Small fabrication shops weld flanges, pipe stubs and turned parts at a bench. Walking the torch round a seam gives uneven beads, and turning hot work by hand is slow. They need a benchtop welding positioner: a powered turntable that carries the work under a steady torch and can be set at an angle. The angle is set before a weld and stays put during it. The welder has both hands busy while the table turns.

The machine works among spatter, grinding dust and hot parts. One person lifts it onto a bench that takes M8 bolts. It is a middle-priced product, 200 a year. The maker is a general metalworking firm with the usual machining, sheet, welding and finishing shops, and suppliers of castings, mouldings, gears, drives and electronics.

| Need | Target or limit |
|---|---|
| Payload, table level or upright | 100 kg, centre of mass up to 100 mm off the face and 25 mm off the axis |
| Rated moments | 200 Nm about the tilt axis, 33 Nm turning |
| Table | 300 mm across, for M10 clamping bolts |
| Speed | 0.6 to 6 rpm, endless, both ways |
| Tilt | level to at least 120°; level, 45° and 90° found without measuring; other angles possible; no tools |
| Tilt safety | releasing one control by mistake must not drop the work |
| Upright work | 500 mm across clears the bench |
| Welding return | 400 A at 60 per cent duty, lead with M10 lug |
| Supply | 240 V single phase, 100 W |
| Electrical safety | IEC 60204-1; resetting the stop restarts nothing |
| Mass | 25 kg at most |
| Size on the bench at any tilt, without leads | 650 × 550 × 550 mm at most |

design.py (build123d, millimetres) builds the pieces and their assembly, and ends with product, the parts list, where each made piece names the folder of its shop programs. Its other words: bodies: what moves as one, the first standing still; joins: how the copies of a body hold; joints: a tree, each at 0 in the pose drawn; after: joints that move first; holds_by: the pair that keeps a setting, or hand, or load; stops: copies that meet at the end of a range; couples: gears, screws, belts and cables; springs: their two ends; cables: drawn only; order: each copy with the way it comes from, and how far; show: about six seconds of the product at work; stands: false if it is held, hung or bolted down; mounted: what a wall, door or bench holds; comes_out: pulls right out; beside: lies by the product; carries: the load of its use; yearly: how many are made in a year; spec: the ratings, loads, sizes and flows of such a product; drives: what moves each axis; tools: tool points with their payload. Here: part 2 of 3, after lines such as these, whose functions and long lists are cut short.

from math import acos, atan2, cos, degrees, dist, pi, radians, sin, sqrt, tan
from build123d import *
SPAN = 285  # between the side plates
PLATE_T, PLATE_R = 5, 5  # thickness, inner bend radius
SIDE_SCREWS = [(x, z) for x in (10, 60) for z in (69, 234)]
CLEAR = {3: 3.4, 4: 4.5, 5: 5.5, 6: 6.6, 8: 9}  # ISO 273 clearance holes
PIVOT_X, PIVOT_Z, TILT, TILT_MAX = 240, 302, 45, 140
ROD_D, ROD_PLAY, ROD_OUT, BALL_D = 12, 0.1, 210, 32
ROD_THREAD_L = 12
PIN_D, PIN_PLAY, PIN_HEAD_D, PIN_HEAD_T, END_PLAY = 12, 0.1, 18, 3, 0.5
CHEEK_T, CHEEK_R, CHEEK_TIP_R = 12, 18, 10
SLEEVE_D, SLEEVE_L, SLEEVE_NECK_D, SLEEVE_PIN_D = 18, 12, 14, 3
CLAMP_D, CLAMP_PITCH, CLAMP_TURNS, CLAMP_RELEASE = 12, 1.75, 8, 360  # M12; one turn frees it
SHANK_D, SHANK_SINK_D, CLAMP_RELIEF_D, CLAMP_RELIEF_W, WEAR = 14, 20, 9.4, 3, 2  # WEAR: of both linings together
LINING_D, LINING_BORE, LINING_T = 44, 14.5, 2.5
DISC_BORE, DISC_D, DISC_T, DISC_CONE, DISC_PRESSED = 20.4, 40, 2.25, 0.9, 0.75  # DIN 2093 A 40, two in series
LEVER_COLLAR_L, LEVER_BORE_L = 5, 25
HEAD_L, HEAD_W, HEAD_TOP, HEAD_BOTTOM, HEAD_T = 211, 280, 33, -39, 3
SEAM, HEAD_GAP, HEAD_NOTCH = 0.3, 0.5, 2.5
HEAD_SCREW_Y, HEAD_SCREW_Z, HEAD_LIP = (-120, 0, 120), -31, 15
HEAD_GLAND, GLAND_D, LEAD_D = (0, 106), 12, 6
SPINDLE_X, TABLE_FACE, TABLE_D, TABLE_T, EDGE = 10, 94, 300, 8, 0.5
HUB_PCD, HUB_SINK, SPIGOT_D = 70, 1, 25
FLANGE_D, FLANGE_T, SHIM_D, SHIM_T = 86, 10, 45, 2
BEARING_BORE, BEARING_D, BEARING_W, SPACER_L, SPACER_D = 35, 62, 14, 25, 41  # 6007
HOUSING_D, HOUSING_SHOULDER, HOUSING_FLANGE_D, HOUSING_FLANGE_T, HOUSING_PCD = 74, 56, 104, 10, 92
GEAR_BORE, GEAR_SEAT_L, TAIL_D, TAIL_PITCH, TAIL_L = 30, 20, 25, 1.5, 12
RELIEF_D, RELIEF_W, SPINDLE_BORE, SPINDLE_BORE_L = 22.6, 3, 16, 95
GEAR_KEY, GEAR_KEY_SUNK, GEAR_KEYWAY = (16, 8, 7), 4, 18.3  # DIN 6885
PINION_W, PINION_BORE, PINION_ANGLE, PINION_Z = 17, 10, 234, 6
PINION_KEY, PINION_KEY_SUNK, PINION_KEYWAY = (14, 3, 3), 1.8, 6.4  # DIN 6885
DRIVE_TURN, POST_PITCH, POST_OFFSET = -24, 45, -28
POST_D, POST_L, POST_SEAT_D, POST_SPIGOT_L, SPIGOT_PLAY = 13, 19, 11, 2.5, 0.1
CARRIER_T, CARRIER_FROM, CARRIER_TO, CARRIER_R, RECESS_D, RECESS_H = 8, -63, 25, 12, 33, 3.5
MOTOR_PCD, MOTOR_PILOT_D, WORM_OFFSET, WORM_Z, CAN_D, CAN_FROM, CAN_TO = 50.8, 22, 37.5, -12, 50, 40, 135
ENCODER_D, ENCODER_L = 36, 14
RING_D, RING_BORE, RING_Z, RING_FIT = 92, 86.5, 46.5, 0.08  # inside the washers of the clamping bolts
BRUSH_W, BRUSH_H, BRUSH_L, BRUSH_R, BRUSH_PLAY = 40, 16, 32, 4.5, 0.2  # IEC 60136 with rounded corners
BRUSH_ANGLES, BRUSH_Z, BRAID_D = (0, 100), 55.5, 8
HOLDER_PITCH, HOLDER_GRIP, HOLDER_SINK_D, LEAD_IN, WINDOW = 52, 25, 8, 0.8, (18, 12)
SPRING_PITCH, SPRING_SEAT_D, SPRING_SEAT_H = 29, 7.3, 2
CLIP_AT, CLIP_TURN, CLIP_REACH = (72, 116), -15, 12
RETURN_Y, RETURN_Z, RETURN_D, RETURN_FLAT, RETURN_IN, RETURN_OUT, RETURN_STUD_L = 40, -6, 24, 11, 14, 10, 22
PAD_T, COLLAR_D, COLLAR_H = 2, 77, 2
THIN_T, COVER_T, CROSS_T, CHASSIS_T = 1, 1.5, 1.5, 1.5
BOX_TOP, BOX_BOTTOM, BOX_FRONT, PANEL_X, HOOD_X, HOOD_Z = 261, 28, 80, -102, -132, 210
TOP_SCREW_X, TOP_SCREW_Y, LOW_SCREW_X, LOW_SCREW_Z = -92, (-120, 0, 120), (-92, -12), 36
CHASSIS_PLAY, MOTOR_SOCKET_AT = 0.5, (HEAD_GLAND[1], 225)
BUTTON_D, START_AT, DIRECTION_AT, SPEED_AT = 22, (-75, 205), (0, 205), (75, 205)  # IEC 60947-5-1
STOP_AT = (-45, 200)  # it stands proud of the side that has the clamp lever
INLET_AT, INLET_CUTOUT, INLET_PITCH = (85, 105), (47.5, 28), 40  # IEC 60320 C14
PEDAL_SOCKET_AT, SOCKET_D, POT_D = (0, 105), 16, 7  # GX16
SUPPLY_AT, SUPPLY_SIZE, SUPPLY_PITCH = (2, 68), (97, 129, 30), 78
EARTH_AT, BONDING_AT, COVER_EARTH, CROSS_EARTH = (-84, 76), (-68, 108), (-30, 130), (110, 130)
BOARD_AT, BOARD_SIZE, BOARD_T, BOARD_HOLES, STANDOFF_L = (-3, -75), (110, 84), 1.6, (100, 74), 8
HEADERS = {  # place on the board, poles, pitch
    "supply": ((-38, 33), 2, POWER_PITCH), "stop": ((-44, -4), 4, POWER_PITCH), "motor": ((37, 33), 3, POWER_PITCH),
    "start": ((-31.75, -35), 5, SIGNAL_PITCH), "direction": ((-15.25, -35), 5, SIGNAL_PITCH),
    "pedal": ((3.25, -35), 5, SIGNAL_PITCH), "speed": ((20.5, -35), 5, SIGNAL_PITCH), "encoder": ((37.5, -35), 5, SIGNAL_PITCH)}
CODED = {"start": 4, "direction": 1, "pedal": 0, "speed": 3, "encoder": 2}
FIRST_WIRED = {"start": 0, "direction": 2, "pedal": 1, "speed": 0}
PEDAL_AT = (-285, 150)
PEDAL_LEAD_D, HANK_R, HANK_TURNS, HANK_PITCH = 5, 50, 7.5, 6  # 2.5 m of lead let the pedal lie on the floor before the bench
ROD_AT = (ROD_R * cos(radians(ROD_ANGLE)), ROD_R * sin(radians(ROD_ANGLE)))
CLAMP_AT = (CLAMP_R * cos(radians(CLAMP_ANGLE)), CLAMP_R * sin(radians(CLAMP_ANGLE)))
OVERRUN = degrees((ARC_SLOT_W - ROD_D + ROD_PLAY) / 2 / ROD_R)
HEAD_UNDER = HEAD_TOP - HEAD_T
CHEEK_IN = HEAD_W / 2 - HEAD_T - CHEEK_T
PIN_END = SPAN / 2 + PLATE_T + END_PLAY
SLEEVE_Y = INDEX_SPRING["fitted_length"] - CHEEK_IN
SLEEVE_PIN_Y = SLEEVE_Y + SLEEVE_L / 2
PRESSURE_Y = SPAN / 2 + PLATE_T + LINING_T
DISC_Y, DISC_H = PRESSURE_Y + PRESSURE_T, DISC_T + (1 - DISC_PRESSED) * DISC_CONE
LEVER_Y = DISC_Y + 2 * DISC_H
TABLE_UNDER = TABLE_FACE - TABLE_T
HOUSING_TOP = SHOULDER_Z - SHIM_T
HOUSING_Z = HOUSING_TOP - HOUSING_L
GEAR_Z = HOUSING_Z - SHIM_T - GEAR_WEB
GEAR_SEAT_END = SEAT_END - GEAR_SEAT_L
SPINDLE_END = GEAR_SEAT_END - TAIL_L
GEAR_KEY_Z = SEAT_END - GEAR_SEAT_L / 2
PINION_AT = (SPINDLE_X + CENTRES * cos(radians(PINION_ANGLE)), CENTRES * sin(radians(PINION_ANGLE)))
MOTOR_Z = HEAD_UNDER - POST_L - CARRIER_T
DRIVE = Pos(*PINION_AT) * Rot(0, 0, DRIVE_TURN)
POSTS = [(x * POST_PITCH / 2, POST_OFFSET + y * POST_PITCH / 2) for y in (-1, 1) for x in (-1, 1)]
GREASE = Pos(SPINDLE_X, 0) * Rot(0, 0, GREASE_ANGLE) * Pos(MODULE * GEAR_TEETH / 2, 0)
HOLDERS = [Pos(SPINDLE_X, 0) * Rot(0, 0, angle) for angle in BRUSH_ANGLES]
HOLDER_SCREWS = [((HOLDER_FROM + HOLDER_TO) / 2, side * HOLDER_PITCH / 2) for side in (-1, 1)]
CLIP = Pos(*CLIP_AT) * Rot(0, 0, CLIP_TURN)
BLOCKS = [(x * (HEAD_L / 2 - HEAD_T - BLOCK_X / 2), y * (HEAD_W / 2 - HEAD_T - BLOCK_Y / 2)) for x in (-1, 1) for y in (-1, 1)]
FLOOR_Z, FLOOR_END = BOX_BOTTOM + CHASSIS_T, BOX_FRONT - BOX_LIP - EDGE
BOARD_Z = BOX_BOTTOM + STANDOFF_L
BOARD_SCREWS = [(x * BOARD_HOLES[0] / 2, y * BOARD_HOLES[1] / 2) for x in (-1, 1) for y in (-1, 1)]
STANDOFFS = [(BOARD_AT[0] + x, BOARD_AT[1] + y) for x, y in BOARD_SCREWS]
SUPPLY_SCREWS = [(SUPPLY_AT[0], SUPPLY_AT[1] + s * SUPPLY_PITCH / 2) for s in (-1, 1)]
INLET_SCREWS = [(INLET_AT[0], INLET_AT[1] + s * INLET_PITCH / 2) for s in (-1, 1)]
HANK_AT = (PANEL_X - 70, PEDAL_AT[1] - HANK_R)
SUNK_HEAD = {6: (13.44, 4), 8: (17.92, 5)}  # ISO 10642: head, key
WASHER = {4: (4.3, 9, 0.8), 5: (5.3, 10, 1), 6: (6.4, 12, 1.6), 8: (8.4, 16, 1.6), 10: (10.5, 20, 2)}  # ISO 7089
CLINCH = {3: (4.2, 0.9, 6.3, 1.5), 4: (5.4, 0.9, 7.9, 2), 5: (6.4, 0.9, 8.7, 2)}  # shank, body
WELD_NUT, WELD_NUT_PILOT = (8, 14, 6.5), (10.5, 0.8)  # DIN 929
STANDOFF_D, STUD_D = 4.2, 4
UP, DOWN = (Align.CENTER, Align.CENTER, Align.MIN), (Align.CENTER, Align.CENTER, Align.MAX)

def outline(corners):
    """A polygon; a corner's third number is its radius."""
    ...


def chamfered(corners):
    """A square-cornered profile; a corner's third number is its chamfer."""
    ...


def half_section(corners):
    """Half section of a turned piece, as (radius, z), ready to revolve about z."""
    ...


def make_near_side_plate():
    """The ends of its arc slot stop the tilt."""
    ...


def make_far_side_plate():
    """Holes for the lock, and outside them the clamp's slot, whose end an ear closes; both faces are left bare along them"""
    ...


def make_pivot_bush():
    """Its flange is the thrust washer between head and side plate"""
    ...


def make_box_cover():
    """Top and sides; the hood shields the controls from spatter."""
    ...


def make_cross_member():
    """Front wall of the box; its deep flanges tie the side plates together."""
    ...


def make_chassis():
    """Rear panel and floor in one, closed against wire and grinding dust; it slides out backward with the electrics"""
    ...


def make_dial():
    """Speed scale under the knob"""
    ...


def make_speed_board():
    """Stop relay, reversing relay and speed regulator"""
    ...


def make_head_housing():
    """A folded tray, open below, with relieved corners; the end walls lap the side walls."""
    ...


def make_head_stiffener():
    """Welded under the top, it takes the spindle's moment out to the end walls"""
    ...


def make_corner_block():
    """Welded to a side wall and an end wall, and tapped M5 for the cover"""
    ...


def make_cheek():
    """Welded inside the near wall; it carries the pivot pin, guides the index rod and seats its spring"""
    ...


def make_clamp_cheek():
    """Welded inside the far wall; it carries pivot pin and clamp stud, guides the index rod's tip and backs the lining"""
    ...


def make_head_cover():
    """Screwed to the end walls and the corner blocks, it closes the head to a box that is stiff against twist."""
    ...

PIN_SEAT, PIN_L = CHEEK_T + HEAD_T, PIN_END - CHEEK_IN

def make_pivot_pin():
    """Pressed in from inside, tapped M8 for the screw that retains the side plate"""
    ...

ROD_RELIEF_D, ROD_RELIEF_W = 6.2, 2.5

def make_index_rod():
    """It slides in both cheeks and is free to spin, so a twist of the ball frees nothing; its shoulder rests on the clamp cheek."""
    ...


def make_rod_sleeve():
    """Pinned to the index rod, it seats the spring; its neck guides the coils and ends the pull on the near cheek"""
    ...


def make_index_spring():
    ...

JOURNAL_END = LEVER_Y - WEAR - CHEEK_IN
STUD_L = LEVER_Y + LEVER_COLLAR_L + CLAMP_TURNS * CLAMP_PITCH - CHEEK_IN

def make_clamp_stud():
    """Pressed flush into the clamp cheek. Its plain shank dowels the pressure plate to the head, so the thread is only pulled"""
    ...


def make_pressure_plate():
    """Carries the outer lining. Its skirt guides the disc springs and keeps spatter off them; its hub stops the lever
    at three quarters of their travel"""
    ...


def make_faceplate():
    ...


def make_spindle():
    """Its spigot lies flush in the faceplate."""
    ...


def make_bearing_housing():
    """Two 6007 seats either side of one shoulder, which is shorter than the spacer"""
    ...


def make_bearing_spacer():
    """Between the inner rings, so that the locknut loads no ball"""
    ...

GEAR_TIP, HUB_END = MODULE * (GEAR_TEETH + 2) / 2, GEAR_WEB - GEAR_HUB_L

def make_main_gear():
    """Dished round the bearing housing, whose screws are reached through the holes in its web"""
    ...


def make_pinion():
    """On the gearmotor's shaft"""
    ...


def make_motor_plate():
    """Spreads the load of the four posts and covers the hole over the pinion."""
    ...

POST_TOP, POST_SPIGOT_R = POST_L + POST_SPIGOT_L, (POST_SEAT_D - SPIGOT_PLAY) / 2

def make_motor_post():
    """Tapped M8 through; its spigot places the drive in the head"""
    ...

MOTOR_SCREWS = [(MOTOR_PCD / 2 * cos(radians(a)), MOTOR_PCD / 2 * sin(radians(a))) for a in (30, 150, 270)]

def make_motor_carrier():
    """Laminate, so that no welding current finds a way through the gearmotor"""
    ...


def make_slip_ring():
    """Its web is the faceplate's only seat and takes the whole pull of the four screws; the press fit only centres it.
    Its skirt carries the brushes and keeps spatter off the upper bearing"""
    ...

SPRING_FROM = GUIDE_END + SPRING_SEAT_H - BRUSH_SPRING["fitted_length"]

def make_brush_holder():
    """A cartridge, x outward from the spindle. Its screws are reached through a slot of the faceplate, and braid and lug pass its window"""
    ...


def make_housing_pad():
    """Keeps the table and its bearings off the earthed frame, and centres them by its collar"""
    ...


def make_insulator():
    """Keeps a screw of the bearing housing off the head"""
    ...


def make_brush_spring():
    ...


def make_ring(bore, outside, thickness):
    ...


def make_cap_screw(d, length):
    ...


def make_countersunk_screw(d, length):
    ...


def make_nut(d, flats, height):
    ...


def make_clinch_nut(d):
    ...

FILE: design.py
def make_weld_nut():
    with BuildPart() as nut:
        add(make_nut(*WELD_NUT))
        Cylinder(WELD_NUT_PILOT[0] / 2 - 0.1, WELD_NUT_PILOT[1], align=DOWN)
        Hole(WELD_NUT[0] / 2)
    return nut.part


def make_pin(d, length):
    with BuildPart() as pin:
        revolve(half_section([(0, 0), (d / 2, 0), (d / 2, length, d / 10), (0, length)]), Axis.Z)
    return pin.part


def make_key(length, width, height):
    with BuildPart() as key:
        with BuildSketch(Plane.YZ):
            SlotOverall(length, width, rotation=90)
        extrude(amount=height)
    return key.part


def make_locknut():
    with BuildPart() as nut:
        revolve(half_section([(TAIL_D / 2, 0), (19, 0, 2), (19, 8), (TAIL_D / 2, 8)]), Axis.Z)
        with PolarLocations(19, 4):
            Box(4, 5, 8, align=UP, mode=Mode.SUBTRACT)
    return nut.part


RACE_R, BEARING_BALL_D = (BEARING_BORE + BEARING_D) / 4, 8


def make_bearing_outer_ring():
    seal, land, outer = SHIM_D / 2 + 0.05, 27, BEARING_D / 2
    with BuildPart() as ring:
        revolve(half_section([(seal, EDGE), (land, EDGE), (land, 0), (outer, 0, 1), (outer, BEARING_W, 1), (land, BEARING_W),
                              (land, BEARING_W - EDGE), (seal, BEARING_W - EDGE)]), Axis.Z)
        with Locations((0, 0, BEARING_W / 2)):
            Torus(RACE_R, BEARING_BALL_D / 2)
    return ring.part


def make_bearing_inner_ring():
    with BuildPart() as ring:
        add(make_ring(BEARING_BORE, SHIM_D, BEARING_W))
        with Locations((0, 0, BEARING_W / 2)):
            Torus(RACE_R, BEARING_BALL_D / 2 + 0.03, mode=Mode.SUBTRACT)
    return ring.part


BALL_FLAT = 13


def make_ball_knob():
    with BuildPart() as ball:
        with Locations((0, 0, -BALL_FLAT)):
            Sphere(BALL_D / 2)
        split(bisect_by=Plane.XY, keep=Keep.BOTTOM)
        Hole(4, ROD_THREAD_L + 3)  # M8
    return ball.part


def make_disc_spring():
    """As pressed, with its inner edge on z = 0."""
    inner, outer = DISC_BORE / 2, DISC_D / 2
    with BuildPart() as disc:
        revolve(half_section([(inner, 0), (inner + EDGE, 0), (outer, DISC_H - DISC_T), (outer, DISC_H), (outer - EDGE, DISC_H), (inner, DISC_T)]), Axis.Z)
    return disc.part


def make_clamp_lever():
    """The handle lifts off a serration and drops on again in any place; z = 0 is the face of the collar."""
    bore = CLAMP_D / 2 + SEAM
    with BuildPart() as lever:
        extrude(Plane.YZ * outline([(0, 18), (108, 61, 5), (104, 72, 5), (0, 38)]), 8, both=True)
        fillet(lever.faces().filter_by(Axis.X).edges().filter_by_position(Axis.Y, 1, 110), 3)
        revolve(half_section([(0, 0), (15, 0, EDGE), (15, 10, EDGE), (14, 10), (14, 43, 2), (0, 43)]), Axis.Z)
        revolve(half_section([(0, 0), (bore, 0), (bore, LEVER_COLLAR_L), (CLAMP_D / 2, LEVER_COLLAR_L), (CLAMP_D / 2, LEVER_BORE_L),
                              (0, LEVER_BORE_L)]), Axis.Z, mode=Mode.SUBTRACT)
    return lever.part


def make_grease_nipple():
    """Angled, with its head toward +x."""
    head = Plane((0, 0, 12), x_dir=(0, 1, 0), z_dir=(1, 0, 0))
    with BuildPart() as nipple:
        revolve(half_section([(0, -5), (3, -5, EDGE), (3, 0), (0, 0)]), Axis.Z)
        Box(9, 9, 17, align=UP)
        revolve(head.location * half_section([(0, 0), (2.4, 0), (2.4, 9), (3.25, 10), (3.25, 12), (2, 14), (0, 14)]), Axis(head.origin, head.z_dir))
    return nipple.part


MOTOR_TAPS = [((Rot(0, 0, DRIVE_TURN) * Pos(*at)).position.X, (Rot(0, 0, DRIVE_TURN) * Pos(*at)).position.Y) for at in MOTOR_SCREWS]
PINION_TOP, PINION_KEY_Z = PINION_Z + PINION_W, PINION_Z + PINION_W / 2
SHAFT_END, SHAFT_SUNK = PINION_TOP - EDGE, 26
MOTOR_PLUG_L = 8
MOTOR_PLUG_AT = (-WORM_OFFSET, CAN_TO + ENCODER_L + MOTOR_PLUG_L, WORM_Z)


def make_gearmotor_case():
    """Wheel housing, worm tube, motor can and encoder; z = 0 is the mounting face."""
    worm = Plane((-WORM_OFFSET, 0, WORM_Z), x_dir=(1, 0, 0), z_dir=(0, 1, 0))
    can = CAN_D / 2
    with BuildPart() as case:
        revolve(half_section([(0, -32), (11, -32, 1), (11, -28), (33, -28, 1), (33, -25), (37, -25, 1), (37, -3, 1),
                              (MOTOR_PILOT_D / 2, -3), (MOTOR_PILOT_D / 2, 5, EDGE), (0, 5)]), Axis.Z)
        tube = half_section([(0, -32), (8.5, -32, 1), (8.5, CAN_FROM - 14), (11, CAN_FROM - 4), (11, CAN_FROM), (can, CAN_FROM, 1), (can, CAN_FROM + 10),
                             (can - 1, CAN_FROM + 10), (can - 1, CAN_TO - 14), (can, CAN_TO - 14), (can, CAN_TO, 2),
                             (ENCODER_D / 2, CAN_TO), (ENCODER_D / 2, CAN_TO + ENCODER_L, 1), (0, CAN_TO + ENCODER_L)])
        revolve(worm.location * tube, Axis(worm.origin, worm.z_dir))
        with Locations(MOTOR_PLUG_AT):
            Box(18, MOTOR_PLUG_L, 9, align=(Align.CENTER, Align.MAX, Align.CENTER))
        with Locations(*MOTOR_TAPS):
            Cylinder(6, 4, align=DOWN)
            Hole(3, 12)  # M6
        Hole(6.03, SHAFT_SUNK)
    return case.part


def make_gearmotor_shaft():
    with BuildPart() as shaft:
        revolve(half_section([(0, -SHAFT_SUNK), (6, -SHAFT_SUNK), (6, PINION_Z), (PINION_BORE / 2 - 0.01, PINION_Z),
                              (PINION_BORE / 2 - 0.01, SHAFT_END, SEAM), (0, SHAFT_END)]), Axis.Z)
        with BuildSketch(Plane.YZ.offset(PINION_BORE / 2 - PINION_KEY_SUNK)):
            with Locations((0, PINION_KEY_Z)):
                SlotOverall(*PINION_KEY[:2], rotation=90)
        extrude(amount=PINION_KEY[2], mode=Mode.SUBTRACT)
        with Locations((0, 0, SHAFT_END)):
            Hole(2, 11)  # M4
    return shaft.part


# ---------------------------------------------------------------- Bought: electrics; panel parts have the panel's face at z = 0

BRUSH_END = RING_D / 2 + BRUSH_L


def make_brush():
    """Bedded to the slip ring, x outward from the spindle; a spring seats either side of its braid."""
    back = Plane.YZ.offset(BRUSH_END)
    with BuildPart() as brush:
        with BuildSketch(back):
            RectangleRounded(BRUSH_W, BRUSH_H, BRUSH_R)
        extrude(amount=RING_D / 4 - BRUSH_END)
        Cylinder(RING_D / 2, 2 * BRUSH_H, mode=Mode.SUBTRACT)
        with BuildSketch(back):
            with GridLocations(SPRING_PITCH, 0, 2, 1):
                Circle(SPRING_SEAT_D / 2)
        extrude(amount=SPRING_FROM - BRUSH_END, mode=Mode.SUBTRACT)
    return brush.part


CLIP_T, CLIP_W, CLIP_LOOP_R = 1.6, 12, BRAID_D / 2 + 2


def make_braid_clip():
    """Its screw stands at the origin, and the braid runs along x."""
    with BuildPart() as clip:
        with BuildSketch():
            Circle(CLIP_W / 2)
            Rectangle(CLIP_W, CLIP_REACH, align=(Align.CENTER, Align.MAX))
            Circle(CLEAR[4] / 2, mode=Mode.SUBTRACT)
        extrude(amount=CLIP_T)
        with Locations(Pos(0, -CLIP_REACH, CLIP_LOOP_R + 0.1) * Rot(0, 90, 0)):
            Cylinder(CLIP_LOOP_R, CLIP_W)
            Hole(BRAID_D / 2 + 0.1)
    return clip.part


def make_return_terminal():
    """A brass M10 stud in an insulating body, for the lugs of both braids and of the return lead."""
    tip = RETURN_OUT + RETURN_STUD_L
    with BuildPart() as terminal:
        revolve(half_section([(0, -RETURN_IN), (RETURN_D / 2, -RETURN_IN), (RETURN_D / 2, 0), (18, 0), (18, 4),
                              (12, RETURN_OUT), (5, RETURN_OUT), (5, tip, 1), (0, tip)]), Axis.Z)
        with Locations((0, RETURN_FLAT, 0)):  # the flat takes the spanner's torque
            Box(RETURN_D, RETURN_D, RETURN_IN, align=(Align.CENTER, Align.MIN, Align.MAX), mode=Mode.SUBTRACT)
    return terminal.part


def make_cable_lug(hole, palm, t, barrel, reach):
    """Ring lug; its barrel points to +x, ends at reach, and stands on the side of +z."""
    with BuildPart() as lug:
        with BuildSketch():
            Circle(palm / 2)
            Rectangle(0.7 * reach, 0.7 * barrel, align=(Align.MIN, Align.CENTER))
            Circle(hole / 2, mode=Mode.SUBTRACT)
        extrude(amount=t)
        with BuildSketch(Plane.YZ.offset(reach)):
            with Locations((0, barrel / 2 + 0.1)):
                Circle(barrel / 2)
        extrude(amount=-0.45 * reach)
    return lug.part


def make_gland():
    with BuildPart() as gland:
        revolve(half_section([(0, -8), (GLAND_D / 2, -8), (GLAND_D / 2, 5.5), (8.4, 5.5), (8.4, 17), (6, 22), (0, 22)]), Axis.Z)
        with BuildSketch():
            RegularPolygon(7.5, 6, major_radius=False)
        extrude(amount=3.5)
        Hole(LEAD_D / 2)
    return gland.part


TAB_END, TAB_PITCH = 42, 4


def button_body(poles):
    """Threaded barrel, contact block and tabs of a 22 mm panel switch."""
    with BuildPart() as body:
        revolve(half_section([(0, -35), (10, -35), (10, -14), (BUTTON_D / 2, -14), (BUTTON_D / 2, 0), (14.5, 0), (14.5, 6, 1), (0, 6)]), Axis.Z)
        with Locations((0, 0, -TAB_END)):
            with GridLocations(TAB_PITCH, 0, poles, 1):
                Box(0.8, 2.8, 8, align=UP)
    return body.part


def make_stop_button():
    with BuildPart() as button:
        add(button_body(2))
        revolve(Plane.XZ * outline([(0, 6), (9, 6), (9, 14), (20, 14), (20, 26, 7), (0, 26)]), Axis.Z)
    return button.part


def make_start_button():
    with BuildPart() as button:
        add(button_body(4))
        Cylinder(10, 9, align=UP)
    return button.part


def make_direction_switch():
    with BuildPart() as switch:
        add(button_body(2))
        Cylinder(11, 9, align=UP)
        with BuildSketch():
            SlotOverall(26, 7, rotation=120)
        extrude(amount=22)
    return switch.part


POT_TABS, POT_TAB_Y, POT_BACK = 5, -11, 14


def make_potentiometer():
    with BuildPart() as pot:
        revolve(half_section([(0, -11), (8.5, -11, 1), (8.5, -CHASSIS_T), (POT_D / 2, -CHASSIS_T), (POT_D / 2, 6), (0, 6)]), Axis.Z)
        with Locations((0, -8, -4)):
            Box(15, 9, 1.5)
        with Locations((0, POT_TAB_Y, -4)):
            with GridLocations(POT_TABS, 0, 3, 1):
                Box(2, 0.6, POT_BACK - 4, align=DOWN)
        Hole(3.02, 8)
    return pot.part


def make_potentiometer_shaft():
    with BuildPart() as shaft:
        revolve(half_section([(0, -8), (3, -8), (3, 17, EDGE), (0, 17)]), Axis.Z)
        with Locations((0, -3, 17)):
            Box(6, 3, 9, align=DOWN, mode=Mode.SUBTRACT)
    return shaft.part


def make_speed_knob():
    with BuildPart() as knob:
        revolve(half_section([(7.5, 2), (13.5, 2), (13.5, 4), (10, 6), (9, 22), (0, 22), (0, 9), (7.5, 9)]), Axis.Z)
        with PolarLocations(10.5, 12, 15):
            with Locations((0, 0, 7)):
                Cylinder(1.6, 15, align=UP, mode=Mode.SUBTRACT)
        with Locations((0, 11, 3)):  # pointer
            Box(1.5, 5, 5, align=UP)
        with BuildSketch(Plane.XY.offset(9)):  # for a 6 mm shaft with a flat
            Circle(2.99)
            with Locations((0, -3)):
                Rectangle(6, 3, mode=Mode.SUBTRACT)
        extrude(amount=8, mode=Mode.SUBTRACT)
    return knob.part


INLET_TABS, INLET_BACK = 8, 32


def make_mains_inlet():
    """IEC 60320 C14 with fuse drawer and rocker switch."""
    with BuildPart() as inlet:
        with BuildSketch():
            RectangleRounded(58, 34, 3)
            SlotCenterToCenter(INLET_PITCH, 12, rotation=90)
            with GridLocations(0, INLET_PITCH, 1, 2):
                Circle(CLEAR[3] / 2, mode=Mode.SUBTRACT)
        extrude(amount=3)
        with BuildSketch():
            RectangleRounded(INLET_CUTOUT[0] - 0.6, INLET_CUTOUT[1] - 0.6, 1.5)
        extrude(amount=-24)
        mouth = outline(chamfered([(-21, -12.2, 4), (-4.7, -12.2), (-4.7, 12.2), (-21, 12.2, 4)]))
        extrude(Plane.XY.offset(3) * mouth, -17, mode=Mode.SUBTRACT)
        with Locations((-11, -7, -14), (-15, 0, -14), (-11, 7, -14)):
            Box(4, 2, 14, align=UP)
        with Locations((2, 0, 3)):  # fuse drawer
            Box(9, 25, 1, align=UP)
        with Locations(Pos(17, 0, 3) * Rot(12, 0, 0)):  # rocker
            Box(11, 18, 6)
        with Locations((0, 0, -INLET_BACK)):
            with GridLocations(INLET_TABS, 0, 3, 1):
                Box(0.8, 4.8, 9, align=UP)
    return inlet.part


SOCKET_BACK, SOCKET_PINS_R, CABLE_PLUG_L = 16, 3.5, 35


def make_socket(poles):
    """GX16."""
    with BuildPart() as socket:
        revolve(half_section([(0, -11), (SOCKET_D / 2, -11), (SOCKET_D / 2, 0), (9.5, 0), (9.5, 2), (8, 2), (8, 8), (6.3, 8), (6.3, -2), (0, -2)]), Axis.Z)
        with Locations((0, 0, -SOCKET_BACK)):
            with PolarLocations(SOCKET_PINS_R, poles):
                Cylinder(1.2, 6, align=UP)
    return socket.part


def make_cable_plug():
    with BuildPart() as plug:
        revolve(half_section([(0, -2), (6.2, -2), (6.2, 8.5), (8, 8.5), (8, 3), (9.3, 3), (9.3, 13), (7.5, 13), (7.5, 26), (5, 30),
                              (5, CABLE_PLUG_L), (0, CABLE_PLUG_L)]), Axis.Z)
    return plug.part


def make_foot_pedal():
    with BuildPart() as pedal:
        with BuildSketch():
            RectangleRounded(96, 60, 6)
        extrude(amount=12)
        extrude(Plane.XZ * outline([(-50, 17), (50, 5), (50, 26, 5), (-50, 34, 5)]), 33, both=True)
        with Locations((48, 0, 14)):
            Cylinder(4.5, 20, rotation=(0, 90, 0))
    return pedal.part


TERMINAL_PITCH, TERMINAL_Y, TERMINAL_Z = 9.5, -SUPPLY_SIZE[1] / 2 + 7, 19


def make_power_supply():
    """Terminals from -x: L, N, earth, two of -V, two of +V."""
    width, length, height = SUPPLY_SIZE
    with BuildPart() as supply:
        Box(width, length, height, align=UP)
        with Locations((0, TERMINAL_Y, 6)):
            Box(width - 3, 14, height, align=UP, mode=Mode.SUBTRACT)
            Box(7 * TERMINAL_PITCH + 2, 12, 11, align=UP)
            with GridLocations(TERMINAL_PITCH, 0, 7, 1):
                Cylinder(3.3, TERMINAL_Z - 6, align=UP)
        with Locations((0, 7, height)):  # perforated lid
            with GridLocations(8, 26, 10, 4):
                Box(3, 20, 1, align=DOWN, mode=Mode.SUBTRACT)
        with GridLocations(0, SUPPLY_PITCH, 1, 2):
            Hole(1.5, 6)  # M3
    return supply.part


HEADER_H, HEADER_FLOOR, PLUG_TOP = 7, 2, 12
SIGNAL_PIN_W, SIGNAL_HOLE_W = 0.64, 1


def pin_places(poles, pitch, coded):
    return [((k - (poles - 1) / 2) * pitch, 0) for k in range(poles) if k != coded]


def make_header(poles, pitch, coded=None):
    """Shrouded, with a slot that takes the plug's key; the coded pole has no pin."""
    with BuildPart() as header:
        Box(poles * pitch + 2.4, 2.3 * pitch, HEADER_H, align=UP)
        with Locations((0, 0, HEADER_FLOOR)):
            Box(poles * pitch + 0.8, 2.3 * pitch - 1.6, HEADER_H, align=UP, mode=Mode.SUBTRACT)
            Box(1.2, 2 * pitch, HEADER_H, align=(Align.CENTER, Align.MIN, Align.MIN), mode=Mode.SUBTRACT)
        if coded is not None:
            with Locations(*pin_places(poles, pitch, coded)):
                Box(SIGNAL_PIN_W, SIGNAL_PIN_W, HEADER_H - 1, align=UP)
    return header.part


def make_plug(poles, pitch, coded=None):
    """Closed at the coded pole, so that it enters only the header that lacks this pin."""
    with BuildPart() as plug:
        with Locations((0, 0, HEADER_FLOOR)):
            Box(poles * pitch + 0.8, 2.3 * pitch - 1.56, PLUG_TOP - HEADER_FLOOR, align=UP)
            Box(1, 1.15 * pitch, PLUG_TOP - HEADER_FLOOR, align=(Align.CENTER, Align.MIN, Align.MIN))
        if coded is not None:
            with Locations(*pin_places(poles, pitch, coded)):
                Box(SIGNAL_HOLE_W, SIGNAL_HOLE_W, HEADER_H, align=UP, mode=Mode.SUBTRACT)
    return plug.part


# ---------------------------------------------------------------- Places

HEAD = Pos(PIVOT_X, 0, PIVOT_Z) * Rot(0, TILT, 0)
SPINDLE = HEAD * Pos(SPINDLE_X, 0)
MOTOR = HEAD * Pos(*PINION_AT, MOTOR_Z)
OUTPUT = MOTOR * Rot(0, 0, PINION_ANGLE - 180)
ROD = HEAD * Pos(ROD_AT[0], 0, ROD_AT[1]) * Rot(-90, 0, 0)
CLAMP = HEAD * Pos(CLAMP_AT[0], 0, CLAMP_AT[1]) * Rot(-90, 0, 0)
RETURN = HEAD * Pos(HEAD_L / 2, RETURN_Y, RETURN_Z) * Rot(0, 90, 0)
CARTRIDGES = [HEAD * holder for holder in HOLDERS]
HEAD_GLAND_AT = HEAD * Pos(*HEAD_GLAND, HEAD_BOTTOM) * Rot(180, 0, 0)
MOTOR_SOCKET = Pos(BOX_FRONT, *MOTOR_SOCKET_AT) * Rot(0, 90, 0)
STOP = Pos(STOP_AT[0], SPAN / 2, STOP_AT[1]) * Rot(-90, 0, 0)
BOARD = Pos(*BOARD_AT, BOARD_Z + BOARD_T)
SUPPLY = Pos(*SUPPLY_AT, FLOOR_Z)
FLIP = Rot(180, 0, 0)
SIDES = (-1, 1)
WELD_LUG, EARTH_LUG, EARTH_NUT = (10.5, 17, 2.5, 10, 32), (4.3, 8, 0.8, 4, 16), (4, 7, 3.2)
WELD_LUGS = [RETURN * Pos(0, 0, RETURN_OUT + k * WELD_LUG[2]) * Rot(0, 0, turn) for k, turn in enumerate((225, 135))]
# Place, sheet and turn of each lug: the mains earth alone; bonding of supply and cover; cover, and on to the cross member; cross member
EARTHS = [(Pos(*EARTH_AT, BOX_BOTTOM), CHASSIS_T, [0]), (Pos(*BONDING_AT, BOX_BOTTOM), CHASSIS_T, [-90, 180]),
          (Pos(COVER_EARTH[0], SPAN / 2, COVER_EARTH[1]) * Rot(90, 0, 0), COVER_T, [0, 90]), (Pos(BOX_FRONT, *CROSS_EARTH) * Rot(0, -90, 0), CROSS_T, [0])]
EARTH_LUGS = [place * Pos(0, 0, t + EARTH_NUT[2] + k * EARTH_LUG[2]) * Rot(0, 0, turn) for place, t, turns in EARTHS for k, turn in enumerate(turns)]


def sideways(x, y, z):
    """At a side of the machine, z pointing outward."""
    return Pos(x, y, z) * Rot(-90 if y > 0 else 90, 0, 0)


def panel(at, out=0):
    """On the rear panel, z pointing outward."""
    return Plane((PANEL_X - out, *at), x_dir=(0, -1, 0), z_dir=(-1, 0, 0)).location


def lift(place, z):
    return place * Pos(0, 0, z)


if __name__ == "__main__":
    side_screws = [sideways(x, s * (SPAN / 2 + PLATE_T), z) for s in SIDES for x, z in SIDE_SCREWS]
    pivot_screws = [HEAD * sideways(0, s * PIN_END, 0) for s in SIDES]
    plate_screws = [HEAD * DRIVE * Pos(*at, HEAD_TOP + HEAD_T) for at in POSTS]
    top_screws = [Pos(TOP_SCREW_X, y, BOX_TOP) for y in TOP_SCREW_Y]
    low_screws = [sideways(x, s * SPAN / 2, LOW_SCREW_Z) for s in SIDES for x in LOW_SCREW_X]
    box_screws = top_screws + low_screws
    box_nuts = [lift(place, -COVER_T - CHASSIS_T) for place in (*top_screws, *(lift(low, -CHASSIS_PLAY) for low in low_screws))]
    head_screws = [HEAD * Pos(s * HEAD_L / 2, y, HEAD_SCREW_Z) * Rot(0, 90 * s, 0) for s in SIDES for y in HEAD_SCREW_Y]
    m8_places = [*side_screws, *pivot_screws, *plate_screws]
    insulators = [SPINDLE * Rot(0, 0, 60 * k) * Pos(HOUSING_PCD / 2, 0, HEAD_UNDER - HEAD_T) * FLIP for k in range(6)]
    m6_places = [lift(place, PAD_T) for place in insulators]
    m5_places = [*(lift(place, WASHER[5][2]) for place in box_screws), *(HEAD * Pos(*at, HEAD_BOTTOM) * FLIP for at in BLOCKS)]
    m4_places = [*(lift(place, WASHER[4][2]) for place in head_screws), lift(OUTPUT, PINION_TOP + 1), lift(HEAD * CLIP, HEAD_TOP + CLIP_T)]
    m3_places = [*(BOARD * Pos(*at) for at in BOARD_SCREWS), *(Pos(*at, BOX_BOTTOM) * FLIP for at in SUPPLY_SCREWS), *(panel(at, 3) for at in INLET_SCREWS)]
    table_screws = [SPINDLE * Rot(0, 0, 90 * k) * Pos(HUB_PCD / 2, 0, TABLE_FACE - HUB_SINK) for k in range(4)]
    bearings = [lift(SPINDLE, z) for z in (HOUSING_TOP - BEARING_W, HOUSING_Z)]
    headers = {name: BOARD * Pos(*at) for name, (at, _, _) in HEADERS.items()}

    bush, pivot_pin, holder, post = make_pivot_bush(), make_pivot_pin(), make_brush_holder(), make_motor_post()
    block, insulator, brush, brush_spring = make_corner_block(), make_insulator(), make_brush(), make_brush_spring()
    m3, m4, long_m4, m5, m6, m8 = (make_cap_screw(*size) for size in ((3, 6), (4, 8), (4, 30), (5, 8), (6, 20), (8, 16)))
    sunk6, sunk8, long_sunk8 = (make_countersunk_screw(*size) for size in ((6, 16), (8, 16), (8, 20)))
    washer = {d: make_ring(*size) for d, size in WASHER.items()}
    clinch = {d: make_clinch_nut(d) for d in CLINCH}
    outer_ring, inner_ring = make_bearing_outer_ring(), make_bearing_inner_ring()
    shim, standoff = make_ring(BEARING_BORE + 0.1, SHIM_D, SHIM_T), make_ring(3, STANDOFF_D, STANDOFF_L)
    lining, disc_spring = make_ring(LINING_BORE, LINING_D, LINING_T), make_disc_spring()
    socket_nut, button_nut, earth_nut, stud = make_nut(SOCKET_D, 19, 3), make_nut(BUTTON_D, 27, 5), make_nut(*EARTH_NUT), make_pin(STUD_D, 12)
    weld_lug, earth_lug, weld_nut, cable_plug = make_cable_lug(*WELD_LUG), make_cable_lug(*EARTH_LUG), make_weld_nut(), make_cable_plug()

    assembly = Compound(children=[
        Pos(0, -SPAN / 2) * make_near_side_plate(),  # Near side plate-1
        Pos(0, SPAN / 2) * make_far_side_plate(),  # Far side plate-1
        *[sideways(PIVOT_X, s * SPAN / 2, PIVOT_Z) * bush for s in SIDES],  # Pivot bush
        Pos() * make_box_cover(),  # Box cover-1
        Pos() * make_cross_member(),  # Cross member-1
        Pos() * make_chassis(),  # Chassis-1
        HEAD * make_head_housing(),  # Head housing-1
        lift(HEAD, HEAD_UNDER - HEAD_T) * make_head_stiffener(),  # Head stiffener-1
        *[HEAD * Pos(*at, HEAD_BOTTOM + THIN_T) * block for at in BLOCKS],  # Corner block
        HEAD * Pos(0, -CHEEK_IN) * Rot(90, 0, 0) * make_cheek(),  # Cheek-1
        HEAD * Pos(0, CHEEK_IN + CHEEK_T) * Rot(90, 0, 0) * make_clamp_cheek(),  # Clamp cheek-1
        *[HEAD * sideways(0, s * CHEEK_IN, 0) * pivot_pin for s in SIDES],  # Pivot pin
        HEAD * make_head_cover(),  # Head cover-1
        lift(ROD, -ROD_OUT) * make_index_rod(),  # Index rod-1
        lift(ROD, -ROD_OUT) * make_ball_knob(),  # Ball knob-1
        lift(ROD, SLEEVE_Y) * make_rod_sleeve(),  # Rod sleeve-1
        lift(ROD, SLEEVE_PIN_Y) * Rot(90, 0, 0) * Pos(0, 0, -SLEEVE_D / 2) * make_pin(SLEEVE_PIN_D, SLEEVE_D),  # Sleeve pin-1
        lift(ROD, -CHEEK_IN) * make_index_spring(),  # Index spring-1
        lift(CLAMP, CHEEK_IN) * make_clamp_stud(),  # Clamp stud-1
        *[lift(CLAMP, y) * lining for y in (HEAD_W / 2, PRESSURE_Y - LINING_T)],  # Friction lining
        lift(CLAMP, PRESSURE_Y) * make_pressure_plate(),  # Pressure plate-1
        *[place * disc_spring for place in (lift(CLAMP, DISC_Y), lift(CLAMP, LEVER_Y) * FLIP)],  # Brake disc spring
        lift(CLAMP, LEVER_Y) * make_clamp_lever(),  # Clamp lever-1
        lift(SPINDLE, TABLE_UNDER) * make_faceplate(),  # Faceplate-1
        SPINDLE * make_spindle(),  # Spindle-1
        SPINDLE * make_slip_ring(),  # Slip ring-1
        *[lift(SPINDLE, z) * shim for z in (HOUSING_TOP, HOUSING_Z - SHIM_T)],  # Support ring
        lift(SPINDLE, HOUSING_Z) * make_bearing_housing(),  # Bearing housing-1
        *[place * outer_ring for place in bearings],  # Bearing outer ring
        *[place * inner_ring for place in bearings],  # Bearing inner ring
        lift(SPINDLE, HOUSING_Z + BEARING_W) * make_bearing_spacer(),  # Bearing spacer-1
        lift(SPINDLE, GEAR_Z) * make_main_gear(),  # Main gear-1
        SPINDLE * Pos(GEAR_BORE / 2 - GEAR_KEY_SUNK, 0, GEAR_KEY_Z) * make_key(*GEAR_KEY),  # Gear key-1
        lift(SPINDLE, GEAR_Z + HUB_END - 8) * make_locknut(),  # Locknut-1
        lift(HEAD * DRIVE, HEAD_TOP) * make_motor_plate(),  # Motor plate-1
        *[HEAD * DRIVE * Pos(*at, HEAD_UNDER - POST_L) * post for at in POSTS],  # Motor post
        lift(HEAD * DRIVE, MOTOR_Z) * make_motor_carrier(),  # Motor carrier-1
        MOTOR * make_gearmotor_case(),  # Gearmotor case-1
        OUTPUT * make_gearmotor_shaft(),  # Gearmotor shaft-1
        lift(OUTPUT, PINION_TOP) * FLIP * make_pinion(),  # Pinion-1
        OUTPUT * Pos(PINION_BORE / 2 - PINION_KEY_SUNK, 0, PINION_KEY_Z) * make_key(*PINION_KEY),  # Pinion key-1
        lift(OUTPUT, PINION_TOP) * make_ring(4.3, 14, 1),  # Pinion washer-1
        lift(HEAD * GREASE, HEAD_TOP) * make_grease_nipple(),  # Grease nipple-1
        lift(SPINDLE, HEAD_TOP) * make_housing_pad(),  # Housing pad-1
        *[place * insulator for place in insulators],  # Insulator
        *[lift(place, HEAD_TOP) * holder for place in CARTRIDGES],  # Brush holder
        *[place * Pos(SPRING_FROM, s * SPRING_PITCH / 2, BRUSH_Z) * Rot(0, 90, 0) * brush_spring for place in CARTRIDGES for s in SIDES],  # Brush spring
        *[lift(place, BRUSH_Z) * brush for place in CARTRIDGES],  # Brush
        *[place * Pos(*at, HEAD_TOP + HOLDER_GRIP) * long_m4 for place in CARTRIDGES for at in HOLDER_SCREWS],  # Holder screw
        lift(HEAD * CLIP, HEAD_TOP) * make_braid_clip(),  # Braid clip-1
        RETURN * make_return_terminal(),  # Return terminal-1
        lift(RETURN, -HEAD_T) * FLIP * Rot(0, 0, 30) * make_nut(RETURN_D, 30, 8),  # Return terminal nut-1
        *[place * weld_lug for place in WELD_LUGS],  # Braid lug
        lift(WELD_LUGS[1], WELD_LUG[2]) * washer[10],  # Washer M10-1
        lift(WELD_LUGS[1], WELD_LUG[2] + WASHER[10][2]) * make_nut(10, 16, 8.4),  # Nut M10-1
        HEAD_GLAND_AT * make_gland(),  # Gland-1
        lift(HEAD_GLAND_AT, -THIN_T) * FLIP * make_nut(GLAND_D, 18, 6),  # Gland nut-1
        MOTOR_SOCKET * make_socket(5),  # Motor socket-1
        lift(MOTOR_SOCKET, -CROSS_T) * FLIP * socket_nut,  # Motor socket nut-1
        MOTOR_SOCKET * cable_plug,  # Motor plug-1
        lift(BOARD, -BOARD_T) * make_speed_board(),  # Speed board-1
        headers["supply"] * make_header(*HEADERS["supply"][1:]),  # Power header-1
        headers["supply"] * make_plug(*HEADERS["supply"][1:]),  # Power plug-1
        headers["stop"] * make_header(*HEADERS["stop"][1:]),  # Stop header-1
        headers["stop"] * make_plug(*HEADERS["stop"][1:]),  # Stop plug-1
        headers["motor"] * make_header(*HEADERS["motor"][1:]),  # Output header-1
        headers["motor"] * make_plug(*HEADERS["motor"][1:]),  # Output plug-1
        headers["start"] * make_header(*HEADERS["start"][1:], CODED["start"]),  # Start header-1
        headers["start"] * make_plug(*HEADERS["start"][1:], CODED["start"]),  # Start plug-1
        headers["direction"] * make_header(*HEADERS["direction"][1:], CODED["direction"]),  # Direction header-1
        headers["direction"] * make_plug(*HEADERS["direction"][1:], CODED["direction"]),  # Direction plug-1
        headers["pedal"] * make_header(*HEADERS["pedal"][1:], CODED["pedal"]),  # Pedal signal header-1
        headers["pedal"] * make_plug(*HEADERS["pedal"][1:], CODED["pedal"]),  # Pedal signal plug-1
        headers["speed"] * make_header(*HEADERS["speed"][1:], CODED["speed"]),  # Speed header-1
        headers["speed"] * make_plug(*HEADERS["speed"][1:], CODED["speed"]),  # Speed plug-1
        headers["encoder"] * make_header(*HEADERS["encoder"][1:], CODED["encoder"]),  # Encoder header-1
        headers["encoder"] * make_plug(*HEADERS["encoder"][1:], CODED["encoder"]),  # Encoder plug-1
        *[Pos(*at, BOX_BOTTOM) * standoff for at in STANDOFFS],  # Standoff
        SUPPLY * make_power_supply(),  # Power supply-1
        panel(INLET_AT) * make_mains_inlet(),  # Mains inlet-1
        STOP * make_stop_button(),  # Stop button-1
        panel(START_AT) * make_start_button(),  # Start button-1
        panel(DIRECTION_AT) * make_direction_switch(),  # Direction switch-1
        *[place * FLIP * button_nut for place in (lift(STOP, -COVER_T), panel(START_AT, -CHASSIS_T), panel(DIRECTION_AT, -CHASSIS_T))],  # Button nut
        panel(SPEED_AT) * make_potentiometer(),  # Potentiometer-1
        panel(SPEED_AT) * make_potentiometer_shaft(),  # Potentiometer shaft-1
        panel(SPEED_AT) * make_dial(),  # Dial-1
        panel(SPEED_AT, THIN_T) * make_nut(POT_D, 10, 2.5),  # Potentiometer nut-1
        panel(SPEED_AT) * make_speed_knob(),  # Speed knob-1
        panel(PEDAL_SOCKET_AT) * make_socket(2),  # Pedal socket-1
        panel(PEDAL_SOCKET_AT, -CHASSIS_T) * FLIP * socket_nut,  # Pedal socket nut-1
        panel(PEDAL_SOCKET_AT) * cable_plug,  # Pedal plug-1
        Pos(*PEDAL_AT) * make_foot_pedal(),  # Foot pedal-1
        *[place * stud for place, _, _ in EARTHS],  # Earth stud
        *[place * earth_lug for place in EARTH_LUGS],  # Earth lug
        *[lift(place, t + z) * earth_nut for place, t, turns in EARTHS for z in (0, EARTH_NUT[2] + len(turns) * EARTH_LUG[2])],  # Earth nut
        *[place * washer[8] for place in m8_places],  # Washer M8
        *[lift(place, WASHER[8][2]) * m8 for place in m8_places],  # Screw M8
        *[lift(place, -PLATE_T - COVER_T - CROSS_T) * FLIP * weld_nut for place in side_screws],  # Weld nut
        *[place * long_sunk8 for place in table_screws],  # Faceplate screw
        *[HEAD * DRIVE * Pos(*at, MOTOR_Z) * FLIP * sunk8 for at in POSTS],  # Countersunk screw M8
        *[MOTOR * Pos(*at, CARRIER_T) * sunk6 for at in MOTOR_TAPS],  # Countersunk screw M6
        *[place * washer[6] for place in m6_places],  # Washer M6
        *[lift(place, WASHER[6][2]) * m6 for place in m6_places],  # Screw M6
        *[place * washer[5] for place in box_screws],  # Washer M5
        *[place * m5 for place in m5_places],  # Screw M5
        *[place * FLIP * clinch[5] for place in box_nuts],  # Clinch nut M5
        *[place * washer[4] for place in head_screws],  # Washer M4
        *[place * m4 for place in m4_places],  # Screw M4
        *[lift(place, -HEAD_T - SEAM - THIN_T) * FLIP * clinch[4] for place in head_screws],  # Clinch nut M4
        *[place * m3 for place in m3_places],  # Screw M3
        *[panel(at, -CHASSIS_T) * FLIP * clinch[3] for at in INLET_SCREWS],  # Clinch nut M3
    ])


# ---------------------------------------------------------------- Product

def point(place, x=0, y=0, z=0):
    return [round(v, 3) for v in (place * Pos(x, y, z)).position]


def way(place, x=0, y=0, z=0):
    return [round(v, 6) for v in (place * Pos(x, y, z)).position - place.position]


def copies(name, first, last):
    return [f"{name}-{k}" for k in range(first, last + 1)]


def made(name, material, finish, *threads):
    return {name: {"folder": name.lower().replace(" ", "_"), "material": material, "finish": finish, **({"threads": list(threads)} if threads else {})}}


def bought(name, sold_as, material=None, finish=None, grams=None, *threads):
    facts = {"bought": sold_as, "material": material, "finish": finish, "grams": grams, "threads": list(threads)}
    return {name: {key: value for key, value in facts.items() if value}}


def thread(male, d, pitch, start, end, at=(0, 0)):
    return {"male": male, "d": d, "pitch": pitch, "from": [*at, start], "to": [*at, end]}


def put(names, direction, travel=40):
    return {"put": [names] if isinstance(names, str) else names, "from": list(direction), "travel": travel}


def screwed(d, first, last, direction):
    """A row of screws on their washers."""
    return [put(copies(f"{name} M{d}", first, last), direction, 25) for name in ("Washer", "Screw")]


def via(body, place, at, heading):
    return [body, point(place, *at), way(place, *heading)]


def wire(d, colour, *through):
    return {"d": d, "finish": colour, "through": list(through)}


def pole(name, k):
    """Where a wire comes down into pole k of a plug on the board."""
    (x, y), poles, pitch = HEADERS[name]
    return [via("frame", BOARD, (x + (k - (poles - 1) / 2) * pitch, y, PLUG_TOP + z), (0, 0, -1)) for z in (14, 0)]


def terminal(k):
    """Where a wire comes down onto terminal k of the supply."""
    return [via("frame", SUPPLY, ((k - 3) * TERMINAL_PITCH, TERMINAL_Y, TERMINAL_Z + z), (0, 0, -1)) for z in (20, 0)]


def backward(points):
    return [[body, at, [-v for v in heading]] for body, at, heading in points[::-1]]


def tab_wires(name, place, back, pitch, d, colours, y=0, loop=()):
    """From a row of tabs to a plug on the board, side by side through the points of a loop; on a power plug the outer wires take the outer poles."""
    offsets = [k - (len(colours) - 1) / 2 for k in range(len(colours))]
    first, step = (FIRST_WIRED[name], 1) if name in FIRST_WIRED else (0, (HEADERS[name][1] - 1) // (len(colours) - 1))
    return [wire(d, f"{colour} plastic", via("frame", place, (offset * pitch, y, -back), (0, 0, -1)),
                 *(via("frame", Pos(offset * pitch, 0), at, heading) for at, heading in loop), *pole(name, first + k * step))
            for k, (offset, colour) in enumerate(zip(offsets, colours))]


def in_box(*points):
    return [["frame", list(at), list(heading)] for at, heading in points]


def hank():
    """The spare length of the pedal's lead, coiled behind the box, from its top turn down."""
    return [via("frame", Pos(*HANK_AT) * Rot(0, 0, -90 * k), (0, HANK_R, PEDAL_LEAD_D / 2 + HANK_PITCH * k / 4), REAR)
            for k in range(round(4 * HANK_TURNS), -1, -1)]


def lug_end(body, place, lug, heading):
    return via(body, place, (lug[4], 0, lug[3] / 2), (heading, 0, 0))


def earth_wire(start, *way_points, end):
    """From a lug, by points in the box, to the last points given."""
    rise = [lug_end("frame", start, EARTH_LUG, 1), via("frame", start, (EARTH_LUG[4] + 8, 0, 16), (0, 0, 1))]
    return wire(2.6, "yellow plastic", *rise, *in_box(*way_points), *end)


def onto(lug):
    return [via("frame", lug, (EARTH_LUG[4] + 16, 0, 8), (-1, 0, -0.5)), lug_end("frame", lug, EARTH_LUG, -1)]


GREY, BLUE, ZINC, LAMINATE = "#4b4f51 paint", "#1a7f9f paint", "zinc steel", "#7a4a22 plastic"
GEARMOTOR = "worm gear motor 24 V DC 50 W, 100:1, 30 rpm, 7 Nm, self-locking, with Hall encoder 5 V, 12 pulses a turn"
BEARING, POT = "ball bearing 6007-2RS C3 35x62x14", "potentiometer 10k linear, 16 mm, 6 mm shaft with flat"
ABOVE, BELOW, AHEAD, BEHIND = way(HEAD, z=1), way(HEAD, z=-1), way(HEAD, x=1), way(HEAD, x=-1)
NEAR, FAR, REAR, FRONT, TOP, UNDER = (0, -1, 0), (0, 1, 0), (-1, 0, 0), (1, 0, 0), (0, 0, 1), (0, 0, -1)
TILT_RANGE = [round(-TILT - OVERRUN, 2), round(TILT_MAX - TILT + OVERRUN, 2)]
HEADER_COPIES = [f"{name} header-1" for name in ("Power", "Stop", "Output", "Start", "Direction", "Pedal signal", "Speed", "Encoder")]
PLUG_COPIES = [name.replace("header", "plug") for name in HEADER_COPIES]

product = {
    "name": "Welding positioner, 100 kg",
    "yearly": 200,
    "pieces": {
        **made("Near side plate", "structural steel S355", GREY),
        **made("Far side plate", "structural steel S355", GREY),
        **made("Pivot bush", "phosphor bronze", "bronze"),
        **made("Box cover", "aluminium 5052-H32", GREY),
        **made("Cross member", "steel DC01", GREY),
        **made("Chassis", "aluminium 5052-H32", GREY),
        **made("Dial", "aluminium 5052-H32", "aluminium"),
        **made("Speed board", "FR4", "green plastic"),
        **made("Head housing", "structural steel S355", BLUE),
        **made("Head stiffener", "structural steel S355", BLUE),
        **made("Corner block", "mild steel S235", BLUE),
        **made("Cheek", "structural steel S355", BLUE),
        **made("Clamp cheek", "structural steel S355", BLUE),
        **made("Head cover", "steel DC01", BLUE),
        **made("Pivot pin", "alloy steel 42CrMo4", "blackened steel", thread(False, 8, 1.25, PIN_L, -PIN_HEAD_T)),
        **made("Index rod", "alloy steel 42CrMo4", "nickel", thread(True, 8, 1.25, -ROD_THREAD_L, -ROD_RELIEF_W)),
        **made("Rod sleeve", "free-cutting steel 11SMnPb30", "blackened steel"),
        **made("Index spring", "spring steel", "steel"),
        **made("Clamp stud", "alloy steel 42CrMo4", "blackened steel", thread(True, CLAMP_D, CLAMP_PITCH, STUD_L, JOURNAL_END + CLAMP_RELIEF_W)),
        **made("Pressure plate", "steel C45", ZINC),
        **made("Faceplate", "structural steel S355", "copper"),
        **made("Spindle", "steel C45", "blackened steel", thread(True, TAIL_D, TAIL_PITCH, SPINDLE_END, GEAR_SEAT_END - RELIEF_W)),
        **made("Slip ring", "brass C360", "brass"),
        **made("Bearing housing", "aluminium 6061-T6", BLUE),
        **made("Bearing spacer", "mild steel S235", "steel"),
        **made("Main gear", "steel C45", "blackened steel"),
        **made("Pinion", "alloy steel 42CrMo4", "blackened steel"),
        **made("Motor plate", "structural steel S355", BLUE),
        **made("Motor post", "free-cutting steel 11SMnPb30", ZINC, thread(False, 8, 1.25, POST_TOP, 0)),
        **made("Motor carrier", "phenolic laminate", LAMINATE),
        **made("Brush holder", "phenolic laminate", LAMINATE),
        **made("Housing pad", "phenolic laminate", LAMINATE),
        **made("Insulator", "phenolic laminate", LAMINATE),
        **made("Brush spring", "spring steel", "steel"),
        **bought("Gearmotor case", GEARMOTOR, "steel", ZINC, 1120, *(thread(False, 6, 1, 0, -12, at) for at in MOTOR_TAPS)),
        **bought("Gearmotor shaft", GEARMOTOR, "steel", "steel", 35, thread(False, 4, 0.7, SHAFT_END, SHAFT_END - 11)),
        **bought("Bearing outer ring", BEARING, "steel", "steel", 105),
        **bought("Bearing inner ring", BEARING, "steel", "steel", 50),
        **bought("Support ring", "support washer DIN 988 35x45x2", "steel", "steel", 10),
        **bought("Locknut", "self-locking slotted shaft nut M25x1.5", "steel", ZINC, 30, thread(False, TAIL_D, TAIL_PITCH, 0, 8)),
        **bought("Gear key", "parallel key DIN 6885 A 8x7x16", "steel", "steel", 6),
        **bought("Pinion key", "parallel key DIN 6885 A 3x3x14", "steel", "steel", 1),
        **bought("Pinion washer", "wide washer 4.3x14x1", "steel", ZINC, 1),
        **bought("Ball knob", "ball knob DIN 319 32 M8, nickel-plated aluminium", "aluminium", "nickel", 43, thread(False, 8, 1.25, 0, -ROD_THREAD_L - 3)),
        **bought("Sleeve pin", "spring pin ISO 8752 3x18", "spring steel", "blackened steel", 1),
        **bought("Clamp lever", "adjustable clamping lever 108 mm, tapped M12, with enclosed thrust bearing", "steel", "black paint", 240,
                 thread(False, CLAMP_D, CLAMP_PITCH, LEVER_COLLAR_L, LEVER_BORE_L)),
        **bought("Friction lining", "friction disc 44x14.5x2.5, moulded brake lining, dry, 0.35", "phenolic laminate", "#4a4038 plastic", 7),
        **bought("Brake disc spring", "disc spring DIN 2093 A 40x20.4x2.25, free height 3.15", "spring steel", "blackened steel", 16),
        **bought("Faceplate screw", "ISO10642 M8x20", finish="blackened steel"),
        **bought("Grease nipple", "grease nipple DIN 71412 C M6, 90 degrees", "steel", ZINC, 9, thread(True, 6, 1, 0, -5)),
        **bought("Brush", "copper-graphite brush 16 x 40 x 32 with sleeved 25 mm2 braid, 200 A at 60 per cent", "copper", "copper", 120),
        **bought("Holder screw", "ISO4762 M4x30", finish="stainless steel"),
        **bought("Braid clip", "cable clamp DIN 3016 8x12, rubber-lined", "steel", "black rubber", 5),
        **bought("Return terminal", "insulated terminal post 400 A, M10 stud", "brass", "black plastic", 55, thread(True, RETURN_D, 1.5, 0, -RETURN_IN),
                 thread(True, 10, 1.5, RETURN_OUT, RETURN_OUT + RETURN_STUD_L)),
        **bought("Return terminal nut", "panel nut M24x1.5, polyamide", "PA6", "black plastic", 4, thread(False, RETURN_D, 1.5, 0, 8)),
        **bought("Braid lug", "crimp cable lug 25 mm2 M10", "copper", "copper", 10),
        **bought("Nut M10", "ISO4032 M10"),
        **bought("Gland", "GLAND M12"),
        **bought("Gland nut", "ISO4035 M12x1.5"),
        **bought("Power supply", "enclosed power supply 240 V to 24 V 4.5 A 100 W, with mains filter", "aluminium", "aluminium", 340,
                 *(thread(False, 3, 0.5, 0, 6, (0, s * SUPPLY_PITCH / 2)) for s in SIDES)),
        **bought("Mains inlet", "mains inlet IEC C14 250 V 10 A with fuse T2A and lit two-pole switch", "PA6", "black plastic", 30),
        **bought("Stop button", "emergency stop switch 22 mm, latching, NC, 24 V 10 A", "PA6", "red plastic", 35, thread(True, BUTTON_D, 1, 0, -14)),
        **bought("Start button", "push switch 22 mm, NO, with 24 V LED lamp", "PA6", "green plastic", 20, thread(True, BUTTON_D, 1, 0, -14)),
        **bought("Direction switch", "selector switch 22 mm, two positions, 24 V 2 A", "PA6", "black plastic", 22, thread(True, BUTTON_D, 1, 0, -14)),
        **bought("Button nut", "panel nut M22x1, polyamide", "PA6", "black plastic", 2, thread(False, BUTTON_D, 1, 0, 5)),
        **bought("Potentiometer", POT, "steel", ZINC, 6, thread(True, POT_D, 0.75, -CHASSIS_T, 6)),
        **bought("Potentiometer shaft", POT, "aluminium", "aluminium", 2),
        **bought("Potentiometer nut", "panel nut M7x0.75", "steel", ZINC, 1, thread(False, POT_D, 0.75, 0, 2.5)),
        **bought("Speed knob", "push-on pointer knob 27 mm for 6 mm shaft with flat", "ABS", "black plastic", 5),
        **{key: value for name, poles in (("Pedal", 2), ("Motor", 5)) for key, value in (
            bought(f"{name} socket", f"panel socket GX16, {poles} poles, 5 A, keyed", "zinc", "nickel", 9,
                   thread(True, SOCKET_D, 1, 0, -11), thread(True, SOCKET_D, 1, 2, 8))
            | bought(f"{name} socket nut", "panel nut M16x1", "brass", "nickel", 3, thread(False, SOCKET_D, 1, 0, 3))
            | bought(f"{name} plug", f"cable plug GX16, {poles} poles, 5 A, keyed", "zinc", "nickel", 16, thread(False, SOCKET_D, 1, 3, 8.5))).items()},
        **bought("Foot pedal", "foot switch, NO, 250 V 10 A", "ABS", "black plastic", 120),
        **{key: value for name, lead, grams in (("Power", "supply", 1), ("Stop", "stop", 2), ("Output", "motor", 1.5)) for kind in ("header", "plug")
           for key, value in bought(f"{name} {kind}", f"connector {kind} JST VH, {HEADERS[lead][1]} poles, 10 A", "PA6", "white plastic", grams).items()},
        **{key: value for name, lead in (("Start", "start"), ("Direction", "direction"), ("Pedal signal", "pedal"), ("Speed", "speed"), ("Encoder", "encoder"))
           for kind, code in (("header", "without pin"), ("plug", "with a peg in hole"))
           for key, value in bought(f"{name} {kind}", f"connector {kind} JST XH, {HEADERS[lead][1]} poles, 3 A, {code} {CODED[lead] + 1}",
                                    "PA6", "white plastic", 0.5).items()},
        **bought("Earth stud", "STUD M4x12"),
        **bought("Earth lug", "earth ring terminal 1.5 mm2 M4", "brass", "brass", 1),
        **bought("Earth nut", "ISO4032 M4"),
        **bought("Standoff", f"STANDOFF M3x{STANDOFF_L}"),
        **bought("Weld nut", "weld nut DIN 929 M8, plain", "steel", "steel", 6, thread(False, 8, 1.25, -WELD_NUT_PILOT[1], WELD_NUT[2])),
        **{f"Clinch nut M{d}": {"bought": f"CLINCH M{d}"} for d in CLINCH},
        **{f"Washer M{d}": {"bought": f"ISO7089 M{d}", "finish": "stainless steel"} for d in WASHER},
        **{f"Screw M{d}": {"bought": f"ISO4762 M{d}x{length}", "finish": "stainless steel"} for d, length in ((3, 6), (4, 8), (5, 8), (6, 20), (8, 16))},
        **{f"Countersunk screw M{d}": {"bought": f"ISO10642 M{d}x16", "finish": "blackened steel"} for d in SUNK_HEAD},
    },
    "bodies": {
        "frame": ["Near side plate-1", "Far side plate-1"],
        "head": ["Head housing-1", "Head stiffener-1", "Head cover-1", "Cheek-1", "Clamp cheek-1", "Clamp stud-1", "Pressure plate-1", "Index spring-1",
                 "Bearing housing-1", "Housing pad-1", "Motor plate-1", "Motor carrier-1", "Gearmotor case-1", "Grease nipple-1", "Braid clip-1",
                 "Return terminal-1", "Return terminal nut-1", "Washer M10-1", "Nut M10-1", "Gland-1", "Gland nut-1", "Screw M4-8",
                 *(copy for name, first, last in (
                     ("Corner block", 1, 4), ("Pivot pin", 1, 2), ("Friction lining", 1, 2), ("Brake disc spring", 1, 2),
                     ("Bearing outer ring", 1, 2), ("Motor post", 1, 4), ("Insulator", 1, 6), ("Brush holder", 1, 2), ("Brush spring", 1, 4),
                     ("Brush", 1, 2), ("Holder screw", 1, 4), ("Braid lug", 1, 2), ("Washer M8", 9, 14), ("Screw M8", 9, 14),
                     ("Countersunk screw M8", 1, 4), ("Countersunk screw M6", 1, 3), ("Washer M6", 1, 6), ("Screw M6", 1, 6), ("Screw M5", 8, 11),
                     ("Washer M4", 1, 6), ("Screw M4", 1, 6), ("Clinch nut M4", 1, 6)) for copy in copies(name, first, last))],
        "table": ["Faceplate-1", "Spindle-1", "Slip ring-1", "Bearing spacer-1", "Main gear-1", "Gear key-1", "Locknut-1",
                  *copies("Support ring", 1, 2), *copies("Bearing inner ring", 1, 2), *copies("Faceplate screw", 1, 4)],
        "pinion": ["Gearmotor shaft-1", "Pinion-1", "Pinion key-1", "Pinion washer-1", "Screw M4-7"],
        "lever": ["Clamp lever-1"],
        "rod": ["Index rod-1", "Rod sleeve-1", "Sleeve pin-1", "Ball knob-1"],
        "knob": ["Potentiometer shaft-1", "Speed knob-1"],
    },
